We supply bench instruments to laboratories that develop rapid paper-strip tests.
They ask us for a benchtop XYZ reagent dispenser that lays lines and dots of reagent on membrane cards.

1. It handles three reagents in one set-up: one sprayed on with air, two jetted as fine drops. Each has its own metered supply of at least 200 µl a fill, which the machine refills from a 30 ml bottle (25.5 mm diameter, 91 mm high) through 1.6 mm tube.
2. Cards measure up to 350 × 60 mm. Every outlet must reach the whole card, after setting up by hand if need be. Leave 50 mm clear above the card for loading.
3. Speeds: 330 mm/s along and across the card, 30 mm/s up and down.
4. Payload: 1 kg on the card support and 1 kg on the dispensing head.
5. A line repeats its place within 0.1 mm.
6. Cards lie flat under laboratory vacuum (6 mm tube). Users also hold them with small magnets.
7. The machine with its knobs and plugs fits 520 mm wide, 500 mm deep and 450 mm high, not counting cables, tubes and the hand terminal. Moving parts may sweep 1.3 m of bench width.
8. Mass is 28 kg at most.
9. Supplies: 110 or 230 V through an IEC 60320 C14 inlet, 150 W at most; air at 3 to 4 bar through 4 mm tube, set by the user up to 1 bar.
10. Splashed salt buffer must not reach the electrics.
11. A stop button, and a contact on the customer's own guard, each cut all drives. The head must not sink when power goes.
12. The user works it from a hand terminal with keys and a display, on the bench or in the hand.
13. We expect to sell 100 a year. Factory cost should stay under 6,000 euros.

The designer's answer:

**What the card asks of the axes**

1. *Strokes.* The outlets sit side by side, 50 mm apart at most. The platen weighs about 4.2 kg and carries 1 kg. At 65 N it gains 65 / 5.2 = 12.5 m/s², so it reaches 330 mm/s in 0.33² / (2 × 12.5) = 4.4 mm. X needs 350 + 50 + 2 × 5 = 410 mm; I give it 460. Y needs 60 mm and about 7 mm of run-up at each end; I give it 80. Z gets 60.

**A stroke longer than the case**

2. *The platen moves in X and the head in Y and Z.* A head that also moved in X would sweep 410 + 68 = 478 mm of the 520 allowed. The 42 mm left beside it won't take one 47 mm pump, and every tube would flex over the whole stroke.

3. *The X rail travels with the platen.* A fixed rail under two moving blocks, 86 mm apart, needs 410 + 128 = 538 mm, which is over the width limit. So two size 15 blocks stand still on the deck, 86 mm apart, and a 596 mm rail runs in the platen's underside. The outlets stay between the blocks' centres, so the spot being written never overhangs along X.

4. *One deck squares both axes.* It is 9.5 mm of 6061, milled with seats for the Y rails and front walls for the X blocks. A steel deck of that size adds 432 × 356 × 9.5 mm × 5.15 g/cm³ = 7.5 kg and takes the 25 kg machine past 28 kg.

**Driving the platen without backlash**

5. *Rack and pinion.* The motor's 1.2 N m holding torque, halved for running, gives 0.6 / 0.008 = 75 N at the 8 mm pitch radius, and about 65 N after losses. A pinion at fixed centres would leave backlash. Mine rides with its motor on a short slide, and a 51 N spring presses it into the rack. At the 130 N peak the teeth part with 130 × tan 20° = 47 N. That margin is thin: a jam that draws the full 1.2 N m parts them with 150 × tan 20° = 55 N and could make the pinion skip. It needs a stiffer spring, or a driver current that keeps the force under 140 N.

6. *The pinion has its own bearings.* The tooth load is 130 / cos 20° = 138 N, 8.5 mm above the upper of two bearings that stand 13 mm apart. The upper one carries 138 × 21.5 / 13 = 228 N. A bellows coupling leaves the motor only torque.

7. *Stops.* Two polyurethane buffers meet the ends of a channel in the platen, so no guide block is struck.

**The tower**

8. *Y.* Two size 15 rails carry the tower, with one block each. A Tr8 screw of 16 mm lead and an anti-backlash nut drive it. At 330 mm/s the motor turns at 1,240 rpm and gives about a third of its 0.55 N m: 2π × 0.183 / 0.016 = 72 N, of which I count on 35 N. The tower, head and payload weigh about 4.1 kg, so that gives 8.5 m/s². The motor hangs below the screw on a belt; in line, it would stand out behind the rear plugs.

9. *Z.* The head and payload weigh 1.8 kg, or 18 N, against 70 N rated. The 2 mm lead has a slope of 2 / (π × 7) = 0.09, below the usual friction of brass on steel, so the screw should hold without a brake. A torsion spring on the tower's side takes part of the weight.

10. *Tools slide in slots.* The atomiser and both jets sit in slotted arms with thumbscrews, so the user can bring all three level across the card.

**Metering and spraying**

11. *Three like syringe pumps.* A 3.3 mm bore over 30 mm holds 257 mm³, sold as 250 µl. One bar on the plunger is under 1 N, so the 35 N drive is there for seal friction. The plunger sits 51 mm ahead of the screw; with the motor stalled at about 110 N, that tilts the rider with 5.6 N m, and the two guide blocks bear 9.6 N m. A geared motor turns each valve between bottle and outlet, and a Hall sensor reads both positions.

12. *Atomiser.* A micrometer sets the needle. Its seat cone has a 30° half angle, too steep to wedge. Air leaves round the liquid nozzle through a 0.2 mm ring gap. The metal in its liquid path is 316.

**Holding the card**

13. *A magnetic top with small holes.* The top is 1 mm of 430 stainless, so magnets hold. Each row of 15 suction holes has its own valve. The holes are 0.5 mm with 1.8 mm cups: open ones throttle themselves, and covered ones pull on the whole cup. At half a bar of vacuum, 24 covered cups give 24 × 2.5 mm² × 0.05 N/mm² = 3 N.

**Stopping, spills and supply**

14. *Stop.* The latching button has two contacts, each feeding one of two relays in series. The guard loop feeds both contacts.

15. *Spills.* A 4 mm rim surrounds the pinion's hole, a bush seals the home switch's leads, and a sheet covers the rear of the Y stage.

16. *Supply.* The drives, pumps and valves take about 4.4 A at 24 V, or 105 W. The bought supply gives 6.5 A. With fan, logic and an assumed 15 % of losses, the machine draws about 133 W from the mains.

**Where the cost aim decides**

17. Stepper motors run open loop, and rolled lead screws do the work of ball screws. At 100 a year a mould for the terminal's shells doesn't pay, so they are sintered from PA12 powder. The case's walls and floor are laser-cut sheet on sawn rails.

**How the pieces are made**

- Deck, platen body, tower, arms and pump plates: milled 6061, anodised. Inside corners have radii a cutter can leave; edge holes are drilled in jigs.
- Side plates, panels, floor and covers: laser-cut 5052. The pump cover is two halves with one bend each, because the brake can't close so deep a U.
- Atomiser body, barrel, tube, nozzle and cap: turned stainless, with milled ports in the body.
- Pinion: 42CrMo4, turned in one with its shaft, then hobbed. Rack: C45 bar.
- Drum, roller and cable clamps: acetal. Stand: acrylic, bent hot.
- Bought: motors, guides, screws, bearings, valves, syringes, micrometer, drivers and supply.

**Building and servicing it**

1. Fit the buffer block to the deck. Build the platen with rail, blocks and rack, and screw the blocks down from below against their front walls.
2. Hang the X drive under the deck and load its spring.
3. Add rails, panels and sides.
4. Build the Y stage, then the tower and Z drive.
5. Fit the head. Run it down its rail once, then tighten the Z nut, which floats until then.
6. Clamp the tower's cables and close its cover.
7. Build the pumps on the bench, slide each under its rear hook and screw it down in front.
8. Wire the floor 120 mm below its place, then close the case. Cable loops let it down again for service with everything connected.
9. Connect the tubes and the terminal.

**Check against the brief**

1. Reagents: volume met, 250 µl a fill against 200. Spray and drops are to be tested.
2. Card: met. All outlets share 410 × 80 mm, against 350 × 60, once levelled in their slots with the right-hand jet. Where it is drawn, the atomiser stops 5.5 mm short of the rear edge of a card against the front strip. Clear height is 63 mm with the head up, against 50.
3. Speeds: to be tested; the force figures allow them.
4. Payload: to be tested. The drives have the force, but the head hangs on one block per Y rail and a single block on the Z rail, so its stiffness is open: the outlets' sag under 1 kg must be worked out before release.
5. Repeatability: to be tested. A full X step is 2π × 8 / 400 = 0.126 mm, so it rests on microsteps, and no encoder reports a lost step. X and Y still need one each, or a check at their home switches between cards.
6. Holding: magnets met by the 430 top; vacuum to be tested.
7. Size: met, 438 wide, 434 deep and 394 high with the micrometer fully open, against 520, 500 and 450. The platen sweeps 1,150 mm of the 1,300 allowed.
8. Mass: met, 25 kg against 28.
9. Supplies: power met, about 133 W of 150; air met by the regulator's rating, 4 bar in and 0 to 1 bar out.
10. Splashes: to be tested. The plunger slots in the pump fronts lie open below the syringes and must first get a shield.
11. Stop: to be tested. Holding on a greased Z screw is also to be tested; if the head sinks, the Z motor needs a brake. The platen's sweep is open until the customer fits a guard. No loop bridges the guard sockets, so nothing moves until the guard's own contact closes the circuit; our factory tests need a guard too. The stop button is on the front panel, which the guard has to leave free: on the right side it would lie under the platen's sweep, and a guard would shut it in.
12. Terminal: met in the hand. On the bench its stand is light, so hard presses need a steadying hand until it gets a heavier base. It stands in front of the case, outside the guard, 49 mm clear of the head's foremost reach. Beside the case's left front corner it would be in the platen's way, and a hand on the keys could be struck there. The cord runs round the case's left side to the rear. Its coil lies 0.75 m long there and has 116 turns of 35 mm, or 4 m of cord, so it can stretch to twice that length for use in the hand. The guard needs a gap for it at the bench, which also keeps it below the platen.
13. Cost: not costed; the parts list has yet to be priced against the 6,000 euros. Open-loop motors, lead screws, sheet panels and printed shells serve it.

design.py (build123d, millimetres) builds the pieces and their assembly, and ends with product, the parts list, where each made piece names the folder of its shop programs. Its other words: bodies: what moves as one, the first standing still; joins: how the copies of a body hold; joints: a tree, each at 0 in the pose drawn; stops: copies that meet at the end of a range; couples: gears, screws, belts and cables; followers: pushed along until they touch; springs: their two ends; cables: drawn only; order: each copy with the way it comes from, and how far; show: about six seconds of the product at work; carries: the load of its use; yearly: how many are made in a year; spec: the ratings, loads, sizes and flows of such a product; drives: what moves each axis; tools: tool points with their payload; unit: two parts of one bought reducer or screw. Part 1 of 6:

FILE: design.py
"""Benchtop XYZ reagent dispenser: one air atomiser, two solenoid jets, three syringe pumps and a hand terminal."""
import math
from functools import cache

from build123d import *


UP, DOWN, LEFT, RIGHT, FRONT, BACK = (0, 0, 1), (0, 0, -1), (-1, 0, 0), (1, 0, 0), (0, -1, 0), (0, 1, 0)
CUT = Mode.SUBTRACT

# ---- Metric screws: ISO 261 pitches, ISO 273 clearance holes, ISO 4762, 7380, 7045 and 10642 heads
PITCH = {2: 0.4, 2.5: 0.45, 3: 0.5, 4: 0.7, 5: 0.8}
CLEAR = {2: 2.4, 2.5: 2.9, 3: 3.4, 4: 4.5, 5: 5.5}
COUNTERBORE = {2.5: 5, 3: 6, 4: 7.5}
CAP_HEAD = {2: (3.8, 1.5), 2.5: (4.5, 2), 3: (5.5, 2.5), 4: (7, 3), 5: (8.5, 4)}  # diameter, key
BUTTON_HEAD = {3: (5.7, 1.65, 2), 4: (7.6, 2.2, 2.5), 5: (9.5, 2.75, 3)}  # diameter, height, key
PAN_HEAD = {2.2: (4.2, 1.8), 2.9: (5.5, 2.4), 4: (8, 3.1)}  # diameter, height
CLINCH_NUT = (5.4, 0.9, 7.9, 2)  # M4: shank and its length, body and its height
SUNK_HEAD = 2.24  # times the thread's diameter
LEAD_IN = 0.3
CORNER_R = 3.2  # inside corners that a 6 mm cutter leaves

X_TRAVEL, X_OFF_CENTRE = 460, 31
Y_FORWARD, Y_BACK = 75, 5
Z_DOWN, Z_UP = 52, 8
STROKE, VALVE_TURN = 30, 150

# ---- Bought guides and drives
RAIL = {  # width, height, waist, hole pitch, screw, counterbore and its depth
    15: (15, 10, 12.6, 40, 3, 6, 4.5), 12: (12, 8, 10, 25, 3, 6, 4.5), 7: (7, 4.8, 5.8, 15, 2, 4.2, 2.3)}
BLOCK = {  # length, steel length, width, top and underside over the rail's seat, hole pitch along and across, thread and its depth
    15: (42, 26.7, 32, 16, 4, 20, 25, 3, 4), 12: (45.4, 32.4, 27, 13, 3, 20, 20, 3, 3.5), 7: (30.8, 21.8, 17, 8, 1.5, 13, 12, 2, 2.5)}
NEMA = {  # side, hole pitch, thread, pilot, corner
    23: (56.4, 47.14, 0, 38.1, 4), 17: (42.3, 31, 3, 22, 4.5), 14: (35.2, 26, 3, 22, 3.5), 11: (28, 23, 2.5, 22, 2.5)}
MOTOR_THREAD, PILOT_H = 4.5, 2
SCREW_D, NUT_FLANGE, NUT_BARREL, NUT_T, NUT_REACH, NUT_HOLES = 8, 22, 10.2, 3.5, 10, 16  # Tr8 nut, its flange flatted to the barrel
FINE_LEAD, Y_LEAD = 2, 16
BEARING_BORE, BEARING_D, BEARING_W, BEARING_FLANGE = 5, 11, 5, 12.5  # F685ZZ
PINION_BEARING, FLANGE_T, SEAT_PRESS = (8, 16, 5, 18), 1, 0.01  # F688ZZ: bore, outside, width and flange; the seats are N7
BEARING_SEAT_D = BEARING_D - SEAT_PRESS
SWITCH_HOLES, SWITCH_EAR, SWITCH_W, SWITCH_H, SWITCH_GAP = 19, 3.1, 6.3, 10.8, 3.1  # slotted optical switch
SWITCH_LEADS, SWITCH_SLEEVE, SWITCH_WINDOW_W, SWITCH_POCKET = (7.6, 2.54), (1.2, 3), 4.6, 4.5  # its four flying leads leave the base in sleeves
FLAG_D, FLAG_L = 2, 16  # ISO 8752 spring pin, in a drilled hole
DOWEL_D, DOWEL_L, DOWEL_PRESS = 4, 16, 0.02  # ISO 2338 m6
BUMPER_D, BUMPER_H = 6, 3
BUFFER, Y_BUFFER = (10, 15, 4, 10), (8, 10, 3, 6)  # polyurethane stops: diameter, length, stud and its length; at full speed they give 3.6 and 1.7 mm, with about 400 N
BELT_TEETH, BELT_W, BELT_CENTRES, PULLEY_TEETH, PULLEY_L, PULLEY_HUB = 100, 6, 80, 20, 16, 7  # GT2
SHOULDER_D, SHOULDER_HEAD = 4, (7, 3)  # shoulder screws M3

# ---- Case
CASE_W, CASE_D = 432, 356
FOOT_D, FOOT_H, FLOOR_T, WALL_H, DECK_T, SIDE_T, PANEL_T = 22, 10, 3, 129.5, 9.5, 3, 2
FLOOR_Z = FOOT_H + FLOOR_T
UNDER_Z = FLOOR_Z + WALL_H
DECK_Z = UNDER_Z + DECK_T
INSIDE_W = CASE_W - 2 * SIDE_T
DECK_EDGE_R, FLOOR_SETBACK, PANEL_SETBACK, PANEL_PLAY, GROOVE_DEPTH = 2, 10, 2, 0.1, 2
PANEL_Y = CASE_D / 2 - PANEL_SETBACK  # outer face
CROSS_W, CROSS_H, CROSS_WEB, CROSS_IN, CROSS_SCREW_IN = 25, 12, 4, 4.2, 16
SUNK_PORT, PAN_PORT = (7, 4.5), (25, 8.5)  # screws in the cross rails' ends: in from the case's edge, in from the rail's face
TOP_RAIL_SCREWS, FLOOR_SCREWS = (-150, -60, 60, 150), (-150, 0, 150)
FEET = [(sx * 196, sy * 143) for sx in (-1, 1) for sy in (-1, 1)]
GAUGE_AT, GAUGE_D, BEZEL_D, BEZEL_H = (-186, 108.5), 40, 45, 6
REGULATOR_AT, REGULATOR_NECK, KNOB_D = (-185, 58.5), 12, 19
NAME_PLATE_AT, NAME_PLATE = (172, 30), (74, 25, 1)
STOP_SOCKETS, STOP_SOCKET_D, LOOP_D = [(-175, 42), (-138, 42)], 24, 8  # one for each end of the loop through the customer's guard
SOCKET_D, SOCKET_REACH, SOCKET_BACK, SOCKET_NUT_T, PLUG_Z, PLUG_L, STOP_PLUG_L = 12, 7.5, 12, 2, 2.5, 30.5, 52  # GX12
SOCKETS = {"terminal": (-42, 42), "pump 1": (-180, 74), "pump 2": (-150, 74), "z motor": (-115, 74), "z home": (-85, 74), "y home": (-55, 74),
           "jets": (45, 74), "pump 3": (60, 42)}
SOCKET_PINS = {"terminal": 7, "pump 1": 5, "pump 2": 5, "pump 3": 5, "z motor": 4, "z home": 3, "y home": 3, "jets": 6}  # no plug fits a socket of another kind
STOP_BUTTON_AT, STOP_BUTTON_D, STOP_STROKE = (120, 75), 16, 3  # in the front panel, clear of the platen's sweep and at the user's hand
STOP_TABS = (8, 6)  # two contacts
AIR_PORTS, AIR_PORT_D = {"in": (-100, 38), "out": (-70, 38)}, 10
FAN_AT, FAN_SIDE, FAN_T, FAN_HOLES = (100, 92), 60, 15, 50
INLET_AT, INLET_CUT_OUT, INLET_HOLES, INLET_T = (175, 62), (27.5, 47.5), 40, 3  # IEC 60320 C14 with switch and fuse
INLET_BODY, BOOT_Z, BOOT_WALL, BOOT_GRIP = (26.9, 46.9), (-42, -3), 2, 0.8  # and its insulating boot, which is stretched over it
SUPPLY_AT, SUPPLY, SUPPLY_HOLES = (150, 45), (97, 159, 30), (77, 117)
DRIVERS_AT, DRIVER, DRIVER_HOLES = [(-130, -100), (0, -100), (130, -100)], (118, 75.5, 34), 112
CONTROLLER_AT, CONTROLLER, CONTROLLER_HOLES, BOARD_T, STANDOFF_H = (-20, 45), (160, 100), (150, 90), 1.6, 10
CONTROLLER_PLUGS = {  # middles of the connectors on the board
    "supply": (72, 28), "fan": (72, 12), "stop button": (72, -22), "jets": (56, 43), "pump 3": (34, 43), "interlock": (17, 43), "y home": (2, 43), "z home": (-12, 43),
    "terminal": (-27, 43), "pump 2": (-43, 43), "pump 1": (-59, 43), "air valve": (-73, 22), "x home": (-73, -12),
    "y step": (-58, -42), "y power": (-41, -42), "x step": (-12, -42), "x power": (5, -42), "z step": (34, -42), "z power": (51, -42)}
AIR_VALVE_AT, AIR_VALVE_HOLES = (-170, 20), 24
EARTH_AT = {"floor": (85, 135), "rear panel": (135, 45), "front panel": (172, 34), "deck rear": (170, 110), "deck front": (190, 95)}  # bare spots for the earth leads
LOCK_WASHER_T, TERMINAL_RING_T, NUT_M4_H = 0.5, 0.8, 3.2
SERVICE_DROP = 120  # the floor is wired and serviced so far under its place
VENTS_AT, VENT, VENT_PITCH, VENT_COUNT = (0, -38), (5, 30), 12, 22

# ---- Platen; its origin is the middle of the edge strips, on the body's underside
PLATEN_X, PLATEN_Y, PLATEN_Z = 17, -91, 160
STRIP_L, STRIP_H, STRIP_TOP, STRIP_T, STRIP_LIP, REAR_STRIP_T, STRIP_PITCH, STRIP_SCREW_Z = 660, 9, 20, 1.5, 15, 5, 160, 14.5
REAR_STRIP_H, REAR_STRIP_LIP = 10, 2
KEEL_NOTCHES, KEEL_NOTCH = (-91, -35), (30, 2.5, 4)  # in the rear face: length, depth and top
BODY_X, BODY_W, BODY_H, KEEL_H, TOP_T = (-340, 329), 100, 17.5, 4.5, 1
ZONES_Y, NOTCH_W, NOTCH_L, TOGGLE_Z, TOGGLE_PORT_X = (16, -6, -28), 15, 11, 10.5, -312
VACUUM_Y, VACUUM_Z, VACUUM_FITTING_L, MANIFOLD_X, PLUG_SINK = 36.5, 8, 13.5, -298.5, 3
VACUUM_THREAD, VACUUM_CORE, VACUUM_REACH, VACUUM_RING = (9.728, 0.907), 8.8, 6.5, (9.8, 13, 1.5)  # G1/8, and its sealing ring
CHANNEL_W, CHANNEL_DEPTH, ZONE_BORE, ZONE_PORT = 4, 2, 4.2, 3.4
ZONE_STEPS, ZONE_LEAD_IN = [(7, 8), (6.2, 20), (ZONE_BORE, 33.5)], 0.4  # a zone valve's bore: diameters and depths; each O-ring passes the cross holes free
ZONE_SEALS, ZONE_GROOVE_W = {"Zone outer seal": (4.6, ZONE_STEPS[1][0], 11.5), "Zone seal": (2.6, ZONE_BORE, 23.5)}, 1.4  # groove, bore and depth
ZONE_FLAT_IN, ZONE_FLAT_R, ZONE_FLAT_L = 3.8, 2.9, 3.2  # a set screw from below clocks the cartridge by this flat, and keeps it in
SUCTION_D, SUCTION_CUP, SUCTION_PITCH, SUCTION_COUNT = 0.5, 1.8, 40, 15  # an open hole throttles itself, and a covered one pulls on its whole cup
POCKET_X = X_OFF_CENTRE - PLATEN_X
POCKET_L, POCKET_W, POCKET_TOP, SEAT_DEPTH = 616, 54, 6, 1
X_RAIL_Y, X_RAIL_L, X_BLOCKS, X_SEAT_ROOM = 9, 596, (-43, 43), 0.3
BUFFER_BLOCK, BUFFER_BLOCK_SCREWS, BUFFER_Y, BUFFER_Z = (56, 12, 15), 20, 38, 9.5  # it stands on the deck, with a buffer at each end
BUFFER_WAY = (X_TRAVEL + BUFFER_BLOCK[0] + 2 * BUFFER[1], 15, 8)  # the channel in the platen whose ends meet them: length, width and top
X_SWITCH_X, X_FLAG_IN, LEAD_BUSH = -68.5, 6, (2.5, 10, 4)
X_FLAG = (X_SWITCH_X - X_TRAVEL / 2, -8)
MODULE, PINION_TEETH, PRESSURE_ANGLE = 0.8, 20, 20
PINION_SHAFT_L, PINION_COLLAR, PINION_FACE, X_SHAFT_D, X_SHAFT_L, SHAFT_FLAT = 27, (10.5, 2.5), 7, PINION_BEARING[0], 20, 0.5
RACK_L, RACK_W, RACK_H, RACK_SCREW_IN, RACK_SCREWS = 500, 10, 7, 4, (-225, -135, -45, 45, 135, 225)
RACK_Y = RACK_W - MODULE - POCKET_W / 2  # pitch line
PINION_R = MODULE * PINION_TEETH / 2
X_MOTOR_Y = PLATEN_Y + RACK_Y + PINION_R
SPILL_BORE, SPILL_D, SPILL_RIM, SPILL_H, SPILL_SPIGOT = 25, 29, 33, 4, 6  # the collar that keeps spills out of the pinion's hole

# ---- The X motor rides on a slide, and a spring holds its pinion on both flanks of the rack
MESH_TRAVEL, MESH_RAIL_Y, MESH_RAIL_L, MESH_BLOCK_Y = 2, 88.5, 95, 65
SPILL_Y = X_MOTOR_Y + MESH_TRAVEL / 2
MOUNT_W, MOUNT_Z, MOUNT_WEB_Y, MOUNT_END, MOUNT_TAIL_Z = 58, (-35, -1.5), (30, 38), 90, (-26, -BLOCK[12][3])
MOUNT_NOSE_D, MOUNT_ROOM_Z, PINION_SEATS_Z, KEY_HOLE_D = 21, -5.5, (-3.5, 12.5), 6  # the pinion's two bearings take the mesh forces, and the motor gives torque only
COUPLING_D, COUPLING_L, COUPLING_HUB, COUPLING_SCREW, PINION_SHIM = 19, 27, 9, (6.5, 2.2, 4), (8.05, 10, 0.5)  # its screws: off the axis, head off the slit, in from each end
COUPLING_Z = PINION_SEATS_Z[0] - FLANGE_T - PINION_SHIM[2] - COUPLING_L
PINION_Z = PINION_SEATS_Z[1] + FLANGE_T - PINION_SHAFT_L
MESH_SPRING, MESH_SPRING_Y = (10, 1.3, 8, 31), (78, 98)  # outer diameter, wire, coils, free length: 51 N, where the teeth part with 47 N at the peak force
MESH_SPRING_Z = sum(MOUNT_TAIL_Z) / 2
ABUTMENT_W, ABUTMENT_H, ABUTMENT_SCREWS, PRELOAD_THREAD = 40, 29, 28, (12, 1.75)
ABUTMENT_Y = (MOUNT_END + MESH_TRAVEL, 114)

# ---- Y stage; its origin is the middle of the deck's top
STAGE_W, STAGE_H, STAGE_FRONT, STAGE_END_T, SIDE_BAR_W, SIDE_BAR_SCREWS = 114, 14, 41, 9, 8, (70, 140)
STAGE_REAR = CASE_D / 2
SIDE_BAR_X = (STAGE_W - SIDE_BAR_W) / 2
Y_SCREW_Z, Y_RAIL_X, Y_RAIL_Y, Y_RAIL_L, Y_BLOCK_Y = 7, 32.5, 114, 126, 149
STAGE_COVER_Y, STAGE_COVER_T, STAGE_COVER_GAP, STAGE_COVER_SCREWS = 82, 1.5, 1, 84  # the carriage runs under it, so that no gap opens behind the tower
MOTOR_PLATE_T, MOTOR_PLATE_W, MOTOR_PLATE_LOW, BELT_TAKE_UP = 10, 50, -96, 2
Y_MOTOR_Z = Y_SCREW_Z - BELT_CENTRES
Y_SWITCH_Z, GUARD_Z, GUARD_DEPTH, GUARD_WALL, GUARD_SCREWS = 20, (-94, 17.5), 20, 2, [(-18, -8), (18, -8), (0, -40)]
CARRIAGE_W, CARRIAGE_Y, CARRIAGE_Z, CARRIAGE_NOTCH = STAGE_W - 2 * (STAGE_COVER_T + STAGE_COVER_GAP), (48, 168), (15, 25), (28, 157.5)
STAGE_COVER_Z = CARRIAGE_Z[1] + STAGE_COVER_GAP  # its underside
FRONT_BUFFERS, REAR_BUFFERS = [(x, Y_SCREW_Z) for x in (-11.5, 11.5)], [(x, sum(CARRIAGE_Z) / 2) for x in (-Y_RAIL_X, Y_RAIL_X)]  # they meet the nut block and the carriage
NUT_BLOCK_W, NUT_BLOCK_SCREWS, NUT_BLOCK_KEY = 32, (20, 140), (28, 1)
NUT_BLOCK_Y = (STAGE_FRONT + STAGE_END_T + Y_BUFFER[1] + Y_FORWARD, 152.5)

# ---- Tower and head; their origin is on the foot, in the middle of the spine's front face
TOWER_Y, TOWER_Z, TOWER_W, TOWER_H, TOWER_DEPTH, TOWER_R = 100, 190, 68, 175, 122, 4
TOWER_FOOT_Y, TOWER_FOOT_T, FOOT_SCREW_SINK = (-50, 92), 13, 7.5
TOWER_PAD_END, FOOT_RELIEF = 8, STAGE_COVER_T + 2 * STAGE_COVER_GAP  # behind its pad the foot passes over the stage's cover
TOWER_SCREWS, TOWER_DOWELS = [(sx * 20, y) for sx in (-1, 1) for y in (-40, -7)], [(0, -42), (0, -6)]
CLIP_REACH_X, P_CLIP_T = 11, 1.2  # P-clips
CABLE_CLAMP, CABLE_CLAMP_Y, CABLE_CLAMP_SCREWS = (30, 12, 5), 84, 22  # two like halves on the foot
CABLE_GROOVES = {"z motor": (-2.5, 5.2, 2.15), "z home": (4, 2.2, 0.8)}  # place, width and depth: they squeeze the cables by 14 and 20 %
SPINE_T, TOWER_SIDE_T, TOWER_WEB, COVER_T, SLANT = 6, 8, 3, 1.5, (92, 25)
TOWER_SIDE_X = (TOWER_W - TOWER_SIDE_T) / 2
SPINE_FOOT_SCREWS, SIDE_FOOT_SCREWS, SIDE_SPINE_SCREWS, COVER_SCREWS = (-20, 20), (20, 80), (15, 90, 160), (40, 84)
BOX_Z, BOX_DEPTH, BOX_T, CHEEK_T = 47, 33, 8, 3  # the box that carries the Z rail
BOX_W = TOWER_W - 2 * CHEEK_T
BOX_FRONT_SCREWS, BOX_SIDE_SCREWS, BOX_REAR_SCREWS, CLIP_AT = {"top": 14, "bottom": 19}, {"top": (-5, -17), "bottom": (-12,)}, 15, (27.5, -11)
Z_SHELF_Z, Z_SHELF_Y, Z_SHELF_SCREWS, Z_SCREW_Y, Z_SCREW_L = (56, 64), 54, 8, 30, 100
Z_RAIL_X, Z_RAIL_Z, Z_RAIL_L, Z_BLOCK_Z = 19, 109.5, 107, 131
GROMMET_AT, GROMMET_D, GROMMET_WEB = (15, 155), 8, 1.5
BRACKET_X, BRACKET_W, BRACKET_Z, BRACKET_HEAD, Z_FLAG = -14, 12, (133, 145.5), (13, 18, 40), (-11.5, -12.5)
BRACKET_END_Y, BRACKET_END_H, BRACKET_SCREWS, NUT_FLOAT = (-47, -35), 27, 18, 0.8  # the bracket's end lies in a pocket of the slide
ROLLER_Y, ROLLER_Z, ROLLER_D, ROLLER_L, ROLLER_PIN_D, ROLLER_PIN_L = -21.5, sum(BRACKET_Z) / 2, 6.5, 10, SHOULDER_D, 25
DRUM_AT, DRUM_D, DRUM_H, DRUM_WALL, DRUM_HUB, DRUM_STOP, DRUM_STOP_D = (43, 119), 48, 13.5, 2.5, 12, 19, 8
WIRE_D, COIL_R, COIL_TURNS, COIL_PITCH, LONG_LEG, SHORT_LEG, SPRING_PRELOAD = 1.8, 8, 4, 1.9, 80, 18, 20
SLIDE_Y, SLIDE_Z, SLIDE_NECK, SLIDE_APRON_X, SLIDE_RECESS = (-56, -45), (55, 161), 44, -3, (-9.5, 143.5, 153)
SLIDE_WINGS = [(-28, 103, 138), (33.5, 94, 146)]  # outer edge, bottom and top
SLIDE_SLIT = (13, 154.5, 3.2)  # in the neck's right edge: its end, middle and width
ARM_PLATE_Y, ARM_PLATE_X, ARM_PLATE_TOP, ARM_PLATE_SCREWS = (-70, -56), (2, 44), 140, (118.5, 132)
ARM_PLATE_MID = sum(ARM_PLATE_X) / 2
ATOMISER_PLATE_Z, JET_PLATE_Z, JET_LEADS_Z = 93, 56.5, 80.5
JET_SOCKET, JET_SOCKET_REACH, JET_NUT_T, JET_PLUG_Z, JET_PLUG_L, JET_WALL = (5, 0.5), 5.5, 1.8, 2.2, 18, 5  # M5 circular connectors
HARNESS_D, LEAD_CLIP_D, HEAD_CLIP_X, SIDE_CLIP_AT = 5, 5.2, 40, (50, 18)  # the jets' harness and its P-clips
ARM_T, ARM_Z, ARM_W, ARM_END, ARM_WING, ARM_WING_SCREWS, ARM_SLOT_W, ARM_SLOT_Y = 12.5, 98.5, 24, -210.5, 8, (32, 107.5), 14, (-204, -95)
ATOMISER_Y, ATOMISER_Z = -178, 58
CLAMP_W, CLAMP_Y, CLAMP_T, CLAMP_SLIT, PINCH_Y, CLAMP_THUMB_Y = 20, (-17, 23.5), 9, 2.6, -10, 17  # from the atomiser's axis
TONGUE_W, TONGUE_H = ARM_SLOT_W - 0.05, 2.5  # under the clamp, in the arm's slot
THUMB_D, THUMB_H, THUMB_L = 9, 10, 20
THUMB_KEY, THUMB_KEY_DEPTH = 3, 3.5  # a hexagon socket, for where fingers have no room
JET_ARM_W, JET_ARM_END, JET_SLOT_W, JET_SLOT_Y, JET_PITCH, JET_ARM_SCREWS = 40, -192, 6.2, (-186, -95), 9.5, 19
JET_ARM_X = ARM_PLATE_X[0] + JET_ARM_W / 2
JET_SLOTS = [JET_ARM_X + k * JET_PITCH for k in (-1.5, -0.5, 0.5, 1.5)]
JETS = [(JET_SLOTS[1], -154), (JET_SLOTS[2], -159.5)]
JET_D, JET_TIP, JET_TOP, HOLDER_W, HOLDER_Y, HOLDER_T, HOLDER_THUMB_Y = 5.6, -25.5, 28, 9, (-10, 15), 9, 9.5
STRAP_Y, STRAP_T = (-16, 15), 1.5

# ---- Atomiser; its origin is the lower end of the body
AIR_BODY_D, AIR_BODY_L, BOSS_Y, BOSS_Z, BOSS_SLOPE, LIQUID_Z, AIR_Z = 12, 38, 10, (2, 25.5), 0.5, 19, 8.5
PORT_TAP, PORT_FLOOR, FERRULE_D, FEED_D = 4.7, 6.3, 4.1, 0.8  # M5 flat-bottom ports: the liquid fitting's ferrule seats on the floor
AIR_BORE, FLANGE_Z, FLANGE_D, CAP_BORE_L = 5, (29.5, 32.3), 7.8, 5
BARREL_THREAD, CAP_THREAD = (9, 0.75), (8, 0.5)
BARREL_D, BARREL_TOP, BARREL_BORE, STEM_D, STEM_L = 11.5, 81, 6.5, 9.5, 9
STEM_PITCH, NEEDLE_LIFT = 0.5, 13  # the micrometer head's threaded stem, and its range
TUBE_D, TUBE_BORE, TUBE_END, SPOOL_Z, SEALS_Z, SEAL_GROOVE, FEED_GROOVE = 3.4, 1.7, -4, 13, (16.5, 21.5), (3.5, 1.3), (4.35, 1)
GLAND, BARREL_FLOOR, BARREL_GAP = (2.6, 1.3), 1.2, 0.2  # the needle's O-ring 1 x 1 is shut in by the barrel's floor, which clamps the tube's flange
LINER_D, LINER_BORE, LINER_Z = 2, 1.06, (LIQUID_Z + 0.5, FLANGE_Z[1] - GLAND[1])  # it fills the tube from the feed up to that seal, so that no air stays there
SPRING_SEAT_Z = FLANGE_Z[1] + BARREL_FLOOR
RETURN_SPRING = (5.8, 0.5, 18, 42)  # outer diameter, wire, coils, free length
ORIFICE_Z, ORIFICE_D, NOSE_D, ORIFICE_FLAT = (-2, -5, -7.3, -7.9, -9.7), 4.6, 1.6, 1.15  # top, shoulder, pilot's end, nose's root and tip
ORIFICE_BORES = [(TUBE_D, 2), (1.3, 4.5), (0.8, 7.7)]  # diameters and depths
SEAT_R = ORIFICE_BORES[2][0] / 2
SEAT_Z = ORIFICE_Z[0] - ORIFICE_BORES[1][1] - 0.6 * (ORIFICE_BORES[1][0] / 2 - SEAT_R)  # the edge where the last bore leaves the drill's point
NEEDLE_D, NEEDLE_TOP, SEAT_ANGLE, METERING_PIN = 1, 57, 30, (0.7, 0.6, 1.3)  # the cone's half angle; the pin under it: root, tip and length
COLLAR_Z, COLLAR_D, COLLAR_STEM = (49, 55, 58), 6, 3.4
CAP = [(0, 4), (3.7, 4), (4, 3.7), (4, 1), (3.6, 1), (3.6, 0), (4.75, 0), (4.75, -2.5), (3.75, -7), (3.25, -7), (3.25, -11.7), (2.7, -12.5), (0, -12.5)]
CAP_RING = (6, -8.8, -7.8)
CAP_BORES, CAP_PILOT, CAP_MOUTH = [(5.8, 9.5), (3, 12.3), (2, 16.5)], (3.2, 11.7), (4.5, 2)  # the reamed pilot centres the nose in a ring gap of 0.2
THIMBLE_D, THIMBLE_Z, SPANNER_HOLE = 13, (89.5, 101.5, 124.5), (1.5, 84.8, 165)  # the sleeve is turned to zero by this hole: diameter, height, bearing

# ---- Syringe pump; its origin is the middle of the front face's lower edge
PUMPS_X, PUMP_Y, PUMP_PITCH = (-174.5, -127.5, 174.5), 68, 47
PUMP_BASE_X, PUMP_BASE_W, PUMP_BASE_Y, PUMP_BASE_T = 127.5, 140, (-15, 108), 10
PUMP_BASE_SCREWS = [(sx * x, y) for sx in (-1, 1) for x, y in ((64, -7.5), (23.5, 70))]
PUMP_FOOT_W, PUMP_FOOT_Y, PUMP_FOOT_T, PUMP_TAB_SCREWS = 24, (-13, 109), 4, [(-8, -7), (8, -7)]  # it lies in a groove of the base, and is screwed down from above
HOOK_Y, HOOK_SLIDE, HOOK_SCREW, HOOK_PLAY = 96, 7, (5, 4), 0.2  # its rear slides forward under the head of a shoulder screw: shoulder and thread lengths
PUMP_W, PUMP_D, PUMP_H, PUMP_SHEET, PUMP_FRONT_T, PUMP_REAR_T = 46.8, 107.5, 130.5, 1.2, 10, 6
PUMP_PLATE_W, PUMP_PLATE_H = PUMP_W - 2 * PUMP_SHEET - 0.2, PUMP_H - 2 * PUMP_SHEET
PUMP_FOOT_SCREWS, PUMP_TOP_SCREWS, PUMP_SIDE_SCREW_Z, PUMP_SEAM = (-7.5, 7.5), (-15, 15), 8, 0.2
PUMP_COVER_TOP, PUMP_LAP = {-1: PUMP_H - PUMP_SHEET, 1: PUMP_H}, PUMP_W / 2 - 2 * PUMP_SHEET - PUMP_SEAM  # each half reaches so far past the middle
PIN_D, PIN_Z, PIN_END, PIN_STUD, PIN_THREAD, PIN_SLOT_W, RECESS = 6, 12.5, -10, 6, 6, 7, (13, 2)
PUMP_RAILS_X, PUMP_RAIL_Z, PUMP_RAIL_L, PUMP_BLOCK_Z = (-12, 12), 31, 61, 16  # two long blocks bear 9.6 N m, and the stalled motor tilts them with 5.6
PUMP_SHELF_Z, PUMP_SHELF_TOP, PUMP_SHELF_Y, PUMP_SHELF_SCREWS = (56, 62), 72, 66, (-15, 15)
PUMP_SCREW_AT, PUMP_SCREW_L, PUMP_SWITCH_Y = (0, 38), 58, 61
RIDER_W, RIDER_Y, RIDER_Z, RIDER_FLAG_Z = 24, (18, 55), (12, 20), 17.8
RIDER_WING_W, RIDER_WING_T, RIDER_WING_Z = 42, 10, (6, 25.5)
VALVE_MOTOR_L, GEARHEAD_L = 66, 34
HUB_D, HUB_BORE, HUB_L, HUB_Y, MAGNET, MAGNET_SEAT_R = 10, 5.02, 5, 2, (3, 1), 3.75  # a hub on the flat of the valve's shaft has a magnet for each position, north out and south out
MAGNET_ROOM, SENSOR, SENSOR_R, SENSOR_WAY = 12, (4, 3, 1.5), 6.5, 18  # each gives about 50 mT at the sensor, half its range
SENSOR_Y = HUB_Y + (HUB_L - SENSOR[1]) / 2
VALVE_Z, VALVE_D, VALVE_L, VALVE_PORT, VALVE_SCREWS, PLUG_D, VALVE_SHAFT_L, SYRINGE_Y = 105, 25, 20, 30, (-8.5, 8.5), 8, 18, -13
PORT_THREAD = (6.35, 0.907)  # 1/4-28 flat-bottom ports
SYRINGE_D, SYRINGE_BORE, SYRINGE_Z, SYRINGE_CAP = 7.5, 3.3, (46, 83), (10.5, 8)
CLIP_D, CLIP_L, CLIP_H, CLIP_WALL, CLIP_REACH, CLIP_GRIP, CLIP_SCREW_SEAT = 28, 12.5, 12, 0.8, 4, 0.6, 5
BOTTLE_Y, BOTTLE_D, BOTTLE_H, BOTTLE_NECK, BOTTLES_Z = -48.5, 25.5, 91, (17, 11), (45, 51, 46)
DSUB_Z, DSUB_SHELL, DSUB_CUT_OUT, DSUB_HOLES, DSUB_EAR_Z = 61.5, (10.7, 19.3), (12, 20.5), 25, (6, 10.5)  # DE-9
PUMP_BOARD, PUMP_BOARD_HOLES, PUMP_BOARD_Z = (42, 116), (33, 106), 64
PUMP_PLUGS = {"valve motor": (0, 52), "plunger motor": (0, 23), "home": (0.5, -5), "valve sensor": (13, -5), "line": (0, -52)}  # all on the front face

# ---- Terminal; its origin is the middle of the face's lower edge, z out of the face
TERMINAL_AT, TERMINAL_YAW, TERMINAL_LEAN = (-60.5, -380.5, 35.5), 26, 31  # in front of the case, outside the guard
TERMINAL_L, TERMINAL_W, GRIP_W, SHOULDER_Y, TERMINAL_T, SEAM_Z, SHELL_T, TERMINAL_R, SHELL_R = 162, 104, 86, 87, 26, -10.5, 2.2, 8, 3.5
FACE_T, BEVEL = 2.5, (11, 9)  # the head's back is bevelled so far in and so deep
OVERLAY_IN, OVERLAY_T, WINDOW, WINDOW_Y = 6, 0.8, (77, 26), 124
BROW_Y, BROW_H, BROW_RIM, FILM_T = 100.5, 1.5, 2.5, 0.5  # the raised field round the display, and its film
RIDGE_W, RIDGE_Y, RIDGE_H = 60, (90, 94), 2
KEY_W, KEY_PITCH, KEY_ROWS = 11, 13.2, [(93, 8), (84, 6.5), (76, 6.5), (68, 6.5), (60, 6.5), (51, 8), (41, 8), (31, 8), (21, 8)]
RIBS_Y = range(94, 120, 4)
DISPLAY, DISPLAY_HOLES, DISPLAY_BEZEL = (98, 60), (93, 55), (96.8, 39.5, 7.6)  # character module 2004
DISPLAY_PINS, HEADER_PITCH, HEADER_PIN, HEADER_AT, KEY_PIN, HOUSING_L = 16, 2.54, 0.64, (-41, 27.5), 7, 14  # its row of pins, and the first; an unused one is left out as a key
PANE, PANE_T = (85, 34), 1.5  # bonded in a rebate, with the film lapping over its edge
TERMINAL_BOARD, TERMINAL_BOARD_HOLES, TERMINAL_BOARD_Y = (72, 84), (62, 72), 48
TERMINAL_PLUGS = {"display": (4, 32), "keypad": (0, 20), "cord": (0, -24)}
CORD_D, CORD_Z, BUSH_HOLE, BUSH_WALL = 3.8, -17.5, (8, 7.3), 1.6  # strain relief bushing: hole and its flats, thickest wall
BUZZER_AT, SOUND_SLOT, SOUND_SLOT_PITCH = (19, -34), (1.5, 6), 3  # on the board
CRADLE_T, CRADLE_Y, CRADLE_LIP, CRADLE_PLAY, CRADLE_GAP = 2, 12, 14, 0.4, 2.4
CRADLE_HOOK_X, CRADLE_HOOK_H, CRADLE_HOLES, CRADLE_HOLE_D = (23, 35), 14, [(x, 66) for x in (-24, 0, 24)], 3
STAND_W, STAND_T, STAND_R, STAND_BASE, STAND_TOP, PAD_D, PAD_H = 82, 3, 5, 130, 86, 10, 2


# ======== Features that many pieces have. A hole's point is its mouth, and `way` points out of the metal.
def span(size, middle=0):
    return middle - size / 2, middle + size / 2


def grid(along, across, x=0, y=0):
    return [(x + sx * along / 2, y + sy * across / 2) for sx in (-1, 1) for sy in (-1, 1)]


def on_x(x, points):
    return [(x, y, z) for y, z in points]


def on_y(y, points):
    return [(x, y, z) for x, z in points]


def on_z(z, points):
    return [(x, y, z) for x, y in points]


def facing(points, way, sink=0):
    return [Plane(Vector(p) - Vector(way) * sink, z_dir=way).location for p in points]


def block(x, y, z, mode=Mode.ADD, r=0, along=Axis.Z):
    """A box between limits, with its edges along one axis rounded."""
    (x0, x1), (y0, y1), (z0, z1) = sorted(x), sorted(y), sorted(z)
    solid = Solid.make_box(x1 - x0, y1 - y0, z1 - z0, Plane((x0, y0, z0)))
    add(solid.fillet(r, solid.edges().filter_by(along)) if r else solid, mode=mode)


def slot(a, b, way, width, depth):
    """A slot with round ends about the points a and b."""
    a, b = Vector(a), Vector(b)
    with BuildSketch(Plane((a + b) / 2, x_dir=b - a, z_dir=way)) as outline:
        SlotCenterToCenter((b - a).length, width)
    extrude(outline.sketch, amount=-depth, mode=CUT)


def boss(points, way, d, height):
    with Locations(*facing(points, way)):
        Cylinder(d / 2, height, align=(Align.CENTER, Align.CENTER, Align.MIN))


def hexagon(point, way, flats, height, mode=Mode.ADD):
    with BuildSketch(Plane(point, z_dir=way)) as outline:
        RegularPolygon(flats / 2, 6, major_radius=False)
    extrude(outline.sketch, amount=height, mode=mode)


def hole(points, way, d, depth, lead_in=0):
    with Locations(*facing(points, way)):
        Cylinder(d / 2, depth, align=(Align.CENTER, Align.CENTER, Align.MAX), mode=CUT)
        if lead_in:
            Cone(d / 2, d / 2 + lead_in, lead_in, align=(Align.CENTER, Align.CENTER, Align.MAX), mode=CUT)


def tapped(points, way, m, depth):
    """A blind thread, drilled two pitches deeper."""
    hole(points, way, m, depth)
    hole(points, way, m - PITCH[m], depth + 2 * PITCH[m])


def counterbored(points, way, m, sink, through):
    hole(points, way, COUNTERBORE[m], sink)
    hole(points, way, CLEAR[m], through)


def countersunk(points, way, m, through):
    hole(points, way, CLEAR[m], through, lead_in=(SUNK_HEAD * m - CLEAR[m]) / 2)


def turned(profile, mode=Mode.ADD):
    """A closed outline of (radius, z) revolved about z."""
    with BuildSketch(Plane.XZ) as outline:
        Polygon(*profile, align=None)
    revolve(outline.sketch, Axis.Z, mode=mode)


def groove(d, z0, z1):
    """Turned down to the diameter d between two heights."""
    turned([(d / 2, z0), (2 * d, z0), (2 * d, z1), (d / 2, z1)], CUT)


def drilled(z, way, d, depth):
    """A hole on the z axis that ends in the point of a 118 degree drill."""
    s = -way[2]
    turned([(0, z), (d / 2, z), (d / 2, z + s * depth), (0, z + s * (depth + 0.3 * d))], CUT)


def rail_holes(size, length, middle=0):
    pitch = RAIL[size][3]
    count = int((length - 10) // pitch) + 1
    return [middle + (k - (count - 1) / 2) * pitch for k in range(count)]


def motor_holes(size, x=0, y=0):
    return grid(NEMA[size][1], NEMA[size][1], x, y)


def nut_seat(point, way, across, through, play=0):
    """Bore for a lead nut's barrel, and its two screws `across` from it; with `play` the nut finds its own place on the screw."""
    hole([point], way, NUT_BARREL + (play or 0.1), through, 0 if play else LEAD_IN)
    hole([Vector(point) + Vector(across) * s for s in span(NUT_HOLES)], way, 3 + play if play else CLEAR[3], through)


def lead_window(mouth, way, along, depth):
    """Room for the leads that leave a home switch's base."""
    slot(*(Vector(mouth) + Vector(along) * s for s in span(SWITCH_LEADS[0])), way, SWITCH_WINDOW_W, depth)


def coil_spring(sizes, length):
    outer, wire = sizes[:2]
    with BuildPart() as spring:
        boss([(0, 0, 0)], UP, outer, length)
        hole([(0, 0, 0)], DOWN, outer - 2 * wire, length)
    return spring.part


# ======== Case
X_BLOCK_SCREWS = [p for x in X_BLOCKS for p in grid(*BLOCK[15][5:7], x, PLATEN_Y + X_RAIL_Y)]
X_SWITCH_Y = PLATEN_Y + X_FLAG[1]
X_SWITCH_SCREWS = [(X_SWITCH_X, y) for y in span(SWITCH_HOLES, X_SWITCH_Y)]
Y_RAIL_SCREWS = [(sx * Y_RAIL_X, y) for sx in (-1, 1) for y in rail_holes(15, Y_RAIL_L, Y_RAIL_Y)]
SIDE_BAR_DECK_SCREWS = [(sx * SIDE_BAR_X, y) for sx in (-1, 1) for y in SIDE_BAR_SCREWS]
MESH_RAIL_SCREWS = [(0, X_MOTOR_Y + y) for y in rail_holes(12, MESH_RAIL_L, MESH_RAIL_Y)]
BUFFER_BLOCK_Y = PLATEN_Y + BUFFER_Y
BUFFER_BLOCK_HOLES = [(x, BUFFER_BLOCK_Y) for x in span(BUFFER_BLOCK_SCREWS)]
ABUTMENT_HOLES = [(x, sum(ABUTMENT_Y) / 2) for x in span(ABUTMENT_SCREWS)]
CROSS_SCREW_Y = span(CASE_D - 2 * CROSS_SCREW_IN)
SIDE_SUNK, SIDE_PAN = (grid(CASE_D - 2 * y, WALL_H - 2 * z) for y, z in (SUNK_PORT, PAN_PORT))


def make_deck():
    with BuildPart() as deck:
        block(span(CASE_W), span(CASE_D), (-DECK_T, 0))
        fillet(deck.edges().group_by(Axis.Z)[-1], DECK_EDGE_R)
        for sy in (-1, 1):  # grooves for the panels
            y, x = sy * (PANEL_Y - PANEL_T / 2), INSIDE_W / 2 + 0.5
            slot((-x, y, -DECK_T), (x, y, -DECK_T), DOWN, PANEL_T + 2 * PANEL_PLAY, GROOVE_DEPTH)
        for sx in (-1, 1):  # seats of the Y rails
            block(span(RAIL[15][0] + 0.1, sx * Y_RAIL_X), (STAGE_FRONT + 5, STAGE_REAR + 10), (-SEAT_DEPTH, 0), CUT, CORNER_R)
        for x in X_BLOCKS:  # seats whose front walls set the X blocks square to the Y rails, with room behind
            block(span(BLOCK[15][0] + 2, x), span(BLOCK[15][2] + X_SEAT_ROOM, PLATEN_Y + X_RAIL_Y + X_SEAT_ROOM / 2), (-SEAT_DEPTH, 0), CUT, 1.6)
        block(span(BUFFER_BLOCK[0] + 0.04), span(BUFFER_BLOCK[1] + 0.2, BUFFER_BLOCK_Y), (-SEAT_DEPTH, 0), CUT, 1.6)  # its ends take the blow
        hole(on_z(0, BUFFER_BLOCK_HOLES), UP, 4, DECK_T)
        hole([(0, SPILL_Y, 0)], UP, SPILL_D, DECK_T, LEAD_IN)
        hole([(sx * PUMP_BASE_X + x, PUMP_Y + y, 0) for sx in (-1, 1) for x, y in PUMP_BASE_SCREWS], UP, 4, DECK_T)
        hole(on_z(0, X_SWITCH_SCREWS + Y_RAIL_SCREWS + SIDE_BAR_DECK_SCREWS), UP, 3, DECK_T)
        lead_window((X_SWITCH_X, X_SWITCH_Y, 0), UP, BACK, SWITCH_POCKET)  # a rubber bush seals it from below
        hole([(X_SWITCH_X, X_SWITCH_Y, -DECK_T)], DOWN, *LEAD_BUSH[1:])
        hole([(X_SWITCH_X, X_SWITCH_Y, -DECK_T)], DOWN, CLEAR[4], DECK_T)
        counterbored(on_z(-DECK_T, X_BLOCK_SCREWS), DOWN, 3, 4, DECK_T)
        tapped(on_z(-DECK_T, MESH_RAIL_SCREWS), DOWN, 3, 5.5)
        tapped([(x, X_MOTOR_Y + y, -DECK_T) for x, y in ABUTMENT_HOLES], DOWN, 4, 6.5)
        tapped(on_z(-DECK_T, [EARTH_AT["deck rear"], EARTH_AT["deck front"]]), DOWN, 4, 6.5)
        tapped([(x, y, -DECK_T) for x in TOP_RAIL_SCREWS for y in CROSS_SCREW_Y], DOWN, 3, 6.8)
    return deck.part


def make_side_plate():
    with BuildPart() as side:
        block(span(CASE_D), span(WALL_H), (-SIDE_T, 0))
        countersunk(on_z(0, SIDE_SUNK), UP, 3, SIDE_T)
        hole(on_z(0, SIDE_PAN), UP, CLEAR[4], SIDE_T)
    return side.part


def cross_rail_ends():
    for x, way in zip(span(INSIDE_W), (LEFT, RIGHT)):
        tapped([(x, *SUNK_PORT)], way, 3, 8)
        tapped([(x, *PAN_PORT)], way, 4, 8.5)


def make_top_rail():  # y runs in from the case's edge, z away from the deck
    with BuildPart() as rail:
        block(span(INSIDE_W), (CROSS_IN, CROSS_IN + CROSS_W), (0, CROSS_H))
        cross_rail_ends()
        hole([(x, CROSS_SCREW_IN, CROSS_H) for x in TOP_RAIL_SCREWS], UP, CLEAR[3], CROSS_H)
    return rail.part


GROOVE_Y, GROOVE_FLOOR = (PANEL_SETBACK - PANEL_PLAY, PANEL_SETBACK + PANEL_T + PANEL_PLAY), 1.8
BOTTOM_RAIL = [(0.3, 0), (CROSS_IN + CROSS_W, 0), (CROSS_IN + CROSS_W, CROSS_H), (PAN_PORT[0] - 4, CROSS_H), (PAN_PORT[0] - 4, CROSS_WEB),
               (SUNK_PORT[0] + 3, CROSS_WEB), (SUNK_PORT[0] + 3, SUNK_PORT[1] + 3), (GROOVE_Y[1], SUNK_PORT[1] + 3), (GROOVE_Y[1], GROOVE_FLOOR),
               (GROOVE_Y[0], GROOVE_FLOOR), (GROOVE_Y[0], CROSS_WEB), (0.3, CROSS_WEB)]


def make_bottom_rail():
    with BuildPart() as rail:
        with BuildSketch(Plane.YZ):
            Polygon(*BOTTOM_RAIL, align=None)
        extrude(amount=INSIDE_W / 2, both=True)
        cross_rail_ends()
        hole([(x, CROSS_SCREW_IN, 0) for x in FLOOR_SCREWS], DOWN, 3, CROSS_WEB)
    return rail.part


def panel_blank():
    """x and z as in the case; y is 0 on the face toward the front."""
    block(span(INSIDE_W - 0.4), (0, PANEL_T), (FLOOR_Z + GROOVE_FLOOR, UNDER_Z + GROOVE_DEPTH - 0.3))


def make_front_panel():
    with BuildPart() as panel:
        panel_blank()
        hole(on_y(0, [GAUGE_AT]), FRONT, GAUGE_D + 0.4, PANEL_T)
        hole(on_y(0, [REGULATOR_AT]), FRONT, REGULATOR_NECK + 0.3, PANEL_T)
        hole(on_y(0, [STOP_BUTTON_AT]), FRONT, STOP_BUTTON_D + 0.3, PANEL_T)
        hole(on_y(0, [EARTH_AT["front panel"]]), FRONT, 4, PANEL_T)  # a flush stud behind the name plate
    return panel.part


FAN_SCREWS = grid(FAN_HOLES, FAN_HOLES, *FAN_AT)
INLET_SCREWS = [(x, INLET_AT[1]) for x in span(INLET_HOLES, INLET_AT[0])]


def make_rear_panel():
    with BuildPart() as panel:
        panel_blank()
        hole(on_y(0, SOCKETS.values()), FRONT, SOCKET_D + 0.3, PANEL_T)
        hole(on_y(0, STOP_SOCKETS), FRONT, STOP_SOCKET_D + 0.3, PANEL_T)
        hole(on_y(0, AIR_PORTS.values()), FRONT, AIR_PORT_D + 0.3, PANEL_T)
        hole(on_y(0, FAN_SCREWS + INLET_SCREWS), FRONT, CLEAR[3], PANEL_T)
        hole(on_y(0, [EARTH_AT["rear panel"]]), FRONT, 4, PANEL_T)
        block(span(INLET_CUT_OUT[0], INLET_AT[0]), (0, PANEL_T), span(INLET_CUT_OUT[1], INLET_AT[1]), CUT, 1, Axis.Y)
        block(span(NEMA[17][0] + 3), (0, PANEL_T), span(NEMA[17][0] + 5, DECK_Z + Y_MOTOR_Z), CUT, 2, Axis.Y)
        for z in range(-21, 22, 7):  # the fan's grille
            a, b = span(2 * round(math.sqrt(26 ** 2 - z ** 2)), FAN_AT[0])
            slot((a, 0, FAN_AT[1] + z), (b, 0, FAN_AT[1] + z), FRONT, 4.2, PANEL_T)
    return panel.part


FLOOR_RAIL_SCREWS = [(x, y) for x in FLOOR_SCREWS for y in CROSS_SCREW_Y]
SUPPLY_SCREWS = grid(*SUPPLY_HOLES, *SUPPLY_AT)
DRIVER_SCREWS = [(x, y) for x0, y in DRIVERS_AT for x in span(DRIVER_HOLES, x0)]
CONTROLLER_POSTS = grid(*CONTROLLER_HOLES) + [(0, y) for y in span(CONTROLLER[1] / 2)]

CONTROLLER_SCREWS = [(CONTROLLER_AT[0] + x, CONTROLLER_AT[1] + y) for x, y in CONTROLLER_POSTS]
AIR_VALVE_SCREWS = [(AIR_VALVE_AT[0], y) for y in span(AIR_VALVE_HOLES, AIR_VALVE_AT[1])]
FLOOR_JIG_HOLES = {3: CONTROLLER_SCREWS, 4: [EARTH_AT["floor"]], CLINCH_NUT[0]: FEET + DRIVER_SCREWS}  # threads, the stud's seat, clinch nuts' seats


def make_floor():
    with BuildPart() as floor:
        with BuildSketch():
            Rectangle(CASE_W, CASE_D - 2 * FLOOR_SETBACK)
            with Locations(VENTS_AT), GridLocations(VENT_PITCH, 1, VENT_COUNT, 1):
                SlotOverall(VENT[1], VENT[0], rotation=90, mode=CUT)
        extrude(amount=-FLOOR_T)
        hole(on_z(0, FLOOR_RAIL_SCREWS + SUPPLY_SCREWS + AIR_VALVE_SCREWS), UP, CLEAR[3], FLOOR_T)
        for d, points in FLOOR_JIG_HOLES.items():
            hole(on_z(0, points), UP, d, FLOOR_T)
    return floor.part


def make_name_plate():
    with BuildPart() as plate:
        with BuildSketch():
            RectangleRounded(*NAME_PLATE[:2], 3)
        extrude(amount=NAME_PLATE[2])
    return plate.part


def board_blank(size, screws):
    with BuildPart() as board:
        block(span(size[0]), span(size[1]), (0, BOARD_T))
        hole(on_z(0, screws), DOWN, 3.2, BOARD_T)
    return board.part


def make_controller_board():
    return board_blank(CONTROLLER, CONTROLLER_POSTS)


# ======== Platen
STRIP_SCREWS = [(k * STRIP_PITCH, STRIP_SCREW_Z) for k in range(-2, 3)]
X_RAIL_SCREWS = [(x, X_RAIL_Y) for x in rail_holes(15, X_RAIL_L, POCKET_X)]
PLATEN_RACK_SCREWS = [(POCKET_X + x, RACK_SCREW_IN - POCKET_W / 2) for x in RACK_SCREWS]
NOTCH_X = BODY_X[0] + NOTCH_L
ZONE_SCREWS = [(NOTCH_X + ZONE_FLAT_IN, y) for y in ZONES_Y]


def make_platen_body():
    with BuildPart() as body:
        block(BODY_X, span(BODY_W), (0, BODY_H))
        block(span(POCKET_L, POCKET_X), span(BODY_W), (-KEEL_H, 0))
        block(span(POCKET_L + 2, POCKET_X), span(POCKET_W), (-KEEL_H, 0), CUT)
        block(span(POCKET_L, POCKET_X), span(POCKET_W), (0, POCKET_TOP), CUT, 5.5)  # room for rail and rack
        block(span(X_RAIL_L + 8, POCKET_X), span(RAIL[15][0] + 0.1, X_RAIL_Y), (POCKET_TOP, POCKET_TOP + SEAT_DEPTH), CUT, CORNER_R)
        block(span(BUFFER_WAY[0], POCKET_X), span(BUFFER_WAY[1], BUFFER_Y), (-KEEL_H, BUFFER_WAY[2]), CUT, 2.1)
        for x in KEEL_NOTCHES:
            block(span(KEEL_NOTCH[0], x), (BODY_W / 2 - KEEL_NOTCH[1], BODY_W), (-KEEL_H, KEEL_NOTCH[2]), CUT, 2.1)
        for y in ZONES_Y:
            block((BODY_X[0] - 10, NOTCH_X), span(NOTCH_W, y), (0, BODY_H), CUT, CORNER_R)
            slot((TOGGLE_PORT_X, y, BODY_H), (-TOGGLE_PORT_X, y, BODY_H), UP, CHANNEL_W + 0.2, CHANNEL_DEPTH)  # vacuum zone
            hole([(TOGGLE_PORT_X, y, BODY_H)], UP, ZONE_PORT, BODY_H - TOGGLE_Z)
            for (d, end), start in zip(ZONE_STEPS, [0] + [depth for _, depth in ZONE_STEPS]):
                hole([(NOTCH_X + start, y, TOGGLE_Z)], LEFT, d, end - start, ZONE_LEAD_IN if d > ZONE_BORE else (ZONE_STEPS[1][0] - d) / 2)
        hole(on_z(0, ZONE_SCREWS), DOWN, 3, TOGGLE_Z)
        for d, depth in ((VACUUM_THREAD[0], VACUUM_REACH + 1.5), (VACUUM_CORE, VACUUM_REACH + 3.5), (ZONE_BORE, MANIFOLD_X - BODY_X[0] + 1)):
            hole([(BODY_X[0], VACUUM_Y, VACUUM_Z + 0.5)], LEFT, d, depth)
        for y, way in zip(span(BODY_W), (FRONT, BACK)):  # the manifold is drilled from both sides and plugged
            hole([(MANIFOLD_X, y, VACUUM_Z)], way, 10, PLUG_SINK)
            hole([(MANIFOLD_X, y, VACUUM_Z)], way, 5, PLUG_SINK + 7.5)
            hole([(MANIFOLD_X, y, VACUUM_Z)], way, ZONE_BORE, BODY_W / 2)
            tapped(on_y(y, STRIP_SCREWS), way, 3, 6)
        tapped(on_z(POCKET_TOP + SEAT_DEPTH, X_RAIL_SCREWS), DOWN, 3, 5.5)
        tapped(on_z(POCKET_TOP, PLATEN_RACK_SCREWS), DOWN, 3, 6)
        hole([(POCKET_X + X_FLAG[0], X_FLAG[1], POCKET_TOP)], DOWN, FLAG_D, X_FLAG_IN)
    return body.part


def make_platen_top():
    mouths = [((k - (SUCTION_COUNT - 1) / 2) * SUCTION_PITCH, y, TOP_T) for y in ZONES_Y for k in range(SUCTION_COUNT)]
    with BuildPart() as top:
        block((NOTCH_X, BODY_X[1]), span(BODY_W), (0, TOP_T))
        hole(mouths, UP, SUCTION_D, TOP_T, (SUCTION_CUP - SUCTION_D) / 2)
    return top.part


def make_front_strip():
    with BuildPart() as strip:
        block(span(STRIP_L), (0, STRIP_T), (-STRIP_H, 0))
        block(span(STRIP_L), (0, STRIP_LIP), (-STRIP_T, 0))
        hole([(x, 0, z - STRIP_TOP) for x, z in STRIP_SCREWS], FRONT, CLEAR[3], STRIP_T)
    return strip.part


REAR_STRIP = [(0, -REAR_STRIP_H), (REAR_STRIP_T, -REAR_STRIP_H), (REAR_STRIP_T, 0), (-REAR_STRIP_LIP, 0), (-REAR_STRIP_LIP, -STRIP_T), (0, -STRIP_T)]


def make_rear_strip():
    with BuildPart() as strip:
        with BuildSketch(Plane.YZ):
            Polygon(*REAR_STRIP, align=None)
        extrude(amount=STRIP_L / 2, both=True)
        countersunk([(x, REAR_STRIP_T, z - STRIP_TOP) for x, z in STRIP_SCREWS], BACK, 3, REAR_STRIP_T)
    return strip.part


def make_buffer_block():  # the origin is on the deck's top
    length, width, top = BUFFER_BLOCK
    with BuildPart() as stop:
        block(span(length), span(width), (-SEAT_DEPTH, top), r=2)
        counterbored([(x, 0, top) for x in span(BUFFER_BLOCK_SCREWS)], UP, 4, 4.2, top + SEAT_DEPTH)
        for x, way in zip(span(length), (LEFT, RIGHT)):
            tapped([(x, 0, BUFFER_Z)], way, BUFFER[2], BUFFER[3] + 1.2)
    return stop.part


def make_rack():  # the pitch line is the x axis
    pitch, lean = math.pi * MODULE, math.tan(math.radians(PRESSURE_ANGLE))
    gap = pitch / 4
    with BuildPart() as rack:
        with BuildSketch():
            with Locations((0, MODULE - RACK_W / 2)):
                Rectangle(RACK_L, RACK_W)
            with GridLocations(pitch, 1, int(RACK_L / pitch) // 2 * 2 + 1, 1):
                Polygon(*[(s * (gap + y * lean), y) for s, y in ((-1, MODULE), (-1, -1.25 * MODULE), (1, -1.25 * MODULE), (1, MODULE))], align=None, mode=CUT)
        extrude(amount=RACK_H)
        hole([(x, MODULE - RACK_W + RACK_SCREW_IN, 0) for x in RACK_SCREWS], DOWN, CLEAR[3], RACK_H)
    return rack.part


PINION_TEETH_Z = PINION_SHAFT_L + PINION_COLLAR[1]
PINION_SHAFT = [(0, 0), (X_SHAFT_D / 2 - LEAD_IN, 0), (X_SHAFT_D / 2, LEAD_IN), (X_SHAFT_D / 2, PINION_SHAFT_L), (PINION_COLLAR[0] / 2, PINION_SHAFT_L),
                (PINION_COLLAR[0] / 2, PINION_TEETH_Z), (0, PINION_TEETH_Z)]


def make_pinion():  # in one with its shaft; the collar bears on the upper bearing's inner ring
    angle = math.radians(PRESSURE_ANGLE)
    base, root, tip = PINION_R * math.cos(angle), PINION_R - 1.25 * MODULE, PINION_R + MODULE

    def flank(r, side, k):
        roll = math.acos(min(base / r, 1))
        half = math.pi / 2 / PINION_TEETH + math.tan(angle) - angle - math.tan(roll) + roll
        turn = 2 * math.pi * k / PINION_TEETH + side * half
        return r * math.cos(turn), r * math.sin(turn)

    radii = [base + (tip - base) * t for t in (0, 0.15, 0.4, 0.7, 1)]
    with BuildPart() as pinion:
        with BuildSketch(Plane.XY.offset(PINION_TEETH_Z)):
            with BuildLine():
                for k in range(PINION_TEETH):
                    for side in (-1, 1):
                        Line(flank(root, side, k), flank(base, side, k))
                        Spline(*[flank(r, side, k) for r in radii])
                    RadiusArc(flank(tip, -1, k), flank(tip, 1, k), -tip)
                    RadiusArc(flank(root, 1, k), flank(root, -1, k + 1), -root)
            make_face()
        extrude(amount=PINION_FACE)
        turned(PINION_SHAFT)
    return pinion.part


SPILL_COLLAR = [(SPILL_BORE / 2, -SPILL_SPIGOT), (SPILL_D / 2 - LEAD_IN, -SPILL_SPIGOT), (SPILL_D / 2 - 0.04, LEAD_IN - SPILL_SPIGOT), (SPILL_D / 2 - 0.04, 0),
                (SPILL_RIM / 2, 0), (SPILL_RIM / 2, SPILL_H), (SPILL_BORE / 2, SPILL_H)]
MESH_BLOCK_SCREWS = grid(*BLOCK[12][5:7], 0, MESH_BLOCK_Y)
COUPLING_SCREWS = [(COUPLING_SCREW[0], z) for z in (COUPLING_SCREW[2], COUPLING_L - COUPLING_SCREW[2])]


def make_spill_collar():
    with BuildPart() as collar:
        turned(SPILL_COLLAR)
    return collar.part


def make_motor_mount():  # NEMA 23 face, room for the coupling, and a nose for the pinion's bearings
    (under, top), (low, seat_z), front = MOUNT_Z, MOUNT_TAIL_Z, -MOUNT_W / 2
    with BuildPart() as mount:
        with BuildSketch(Plane.YZ):
            Polygon((front, under), (MOUNT_WEB_Y[0], under), (MOUNT_WEB_Y[0], low), (MOUNT_END, low), (MOUNT_END, seat_z), (MOUNT_WEB_Y[1], seat_z),
                    (MOUNT_WEB_Y[1], top), (front, top), align=None)
        extrude(amount=MOUNT_W / 2, both=True)
        boss([(0, 0, top)], UP, MOUNT_NOSE_D, PINION_SEATS_Z[1] - top)
        hole([(0, 0, under)], DOWN, NEMA[23][3] + 0.1, MOUNT_ROOM_Z - under, LEAD_IN)
        hole([(0, 0, under)], DOWN, COUPLING_D + 2, PINION_SEATS_Z[0] - under)
        for z, way in zip(PINION_SEATS_Z, (DOWN, UP)):
            hole([(0, 0, z)], way, PINION_BEARING[1] - SEAT_PRESS, PINION_SEATS_Z[1] - PINION_SEATS_Z[0], LEAD_IN)
        hole([(x, front, COUPLING_Z + z) for x, z in COUPLING_SCREWS], FRONT, KEY_HOLE_D, -front)
        tapped(on_z(under, motor_holes(23)), DOWN, 5, 8.5)
        counterbored(on_z(low, MESH_BLOCK_SCREWS), DOWN, 3, 4, seat_z - low)
        hole([(0, MOUNT_END, MESH_SPRING_Z)], BACK, MESH_SPRING[0] + 0.5, MOUNT_END - MESH_SPRING_Y[0])
    return mount.part
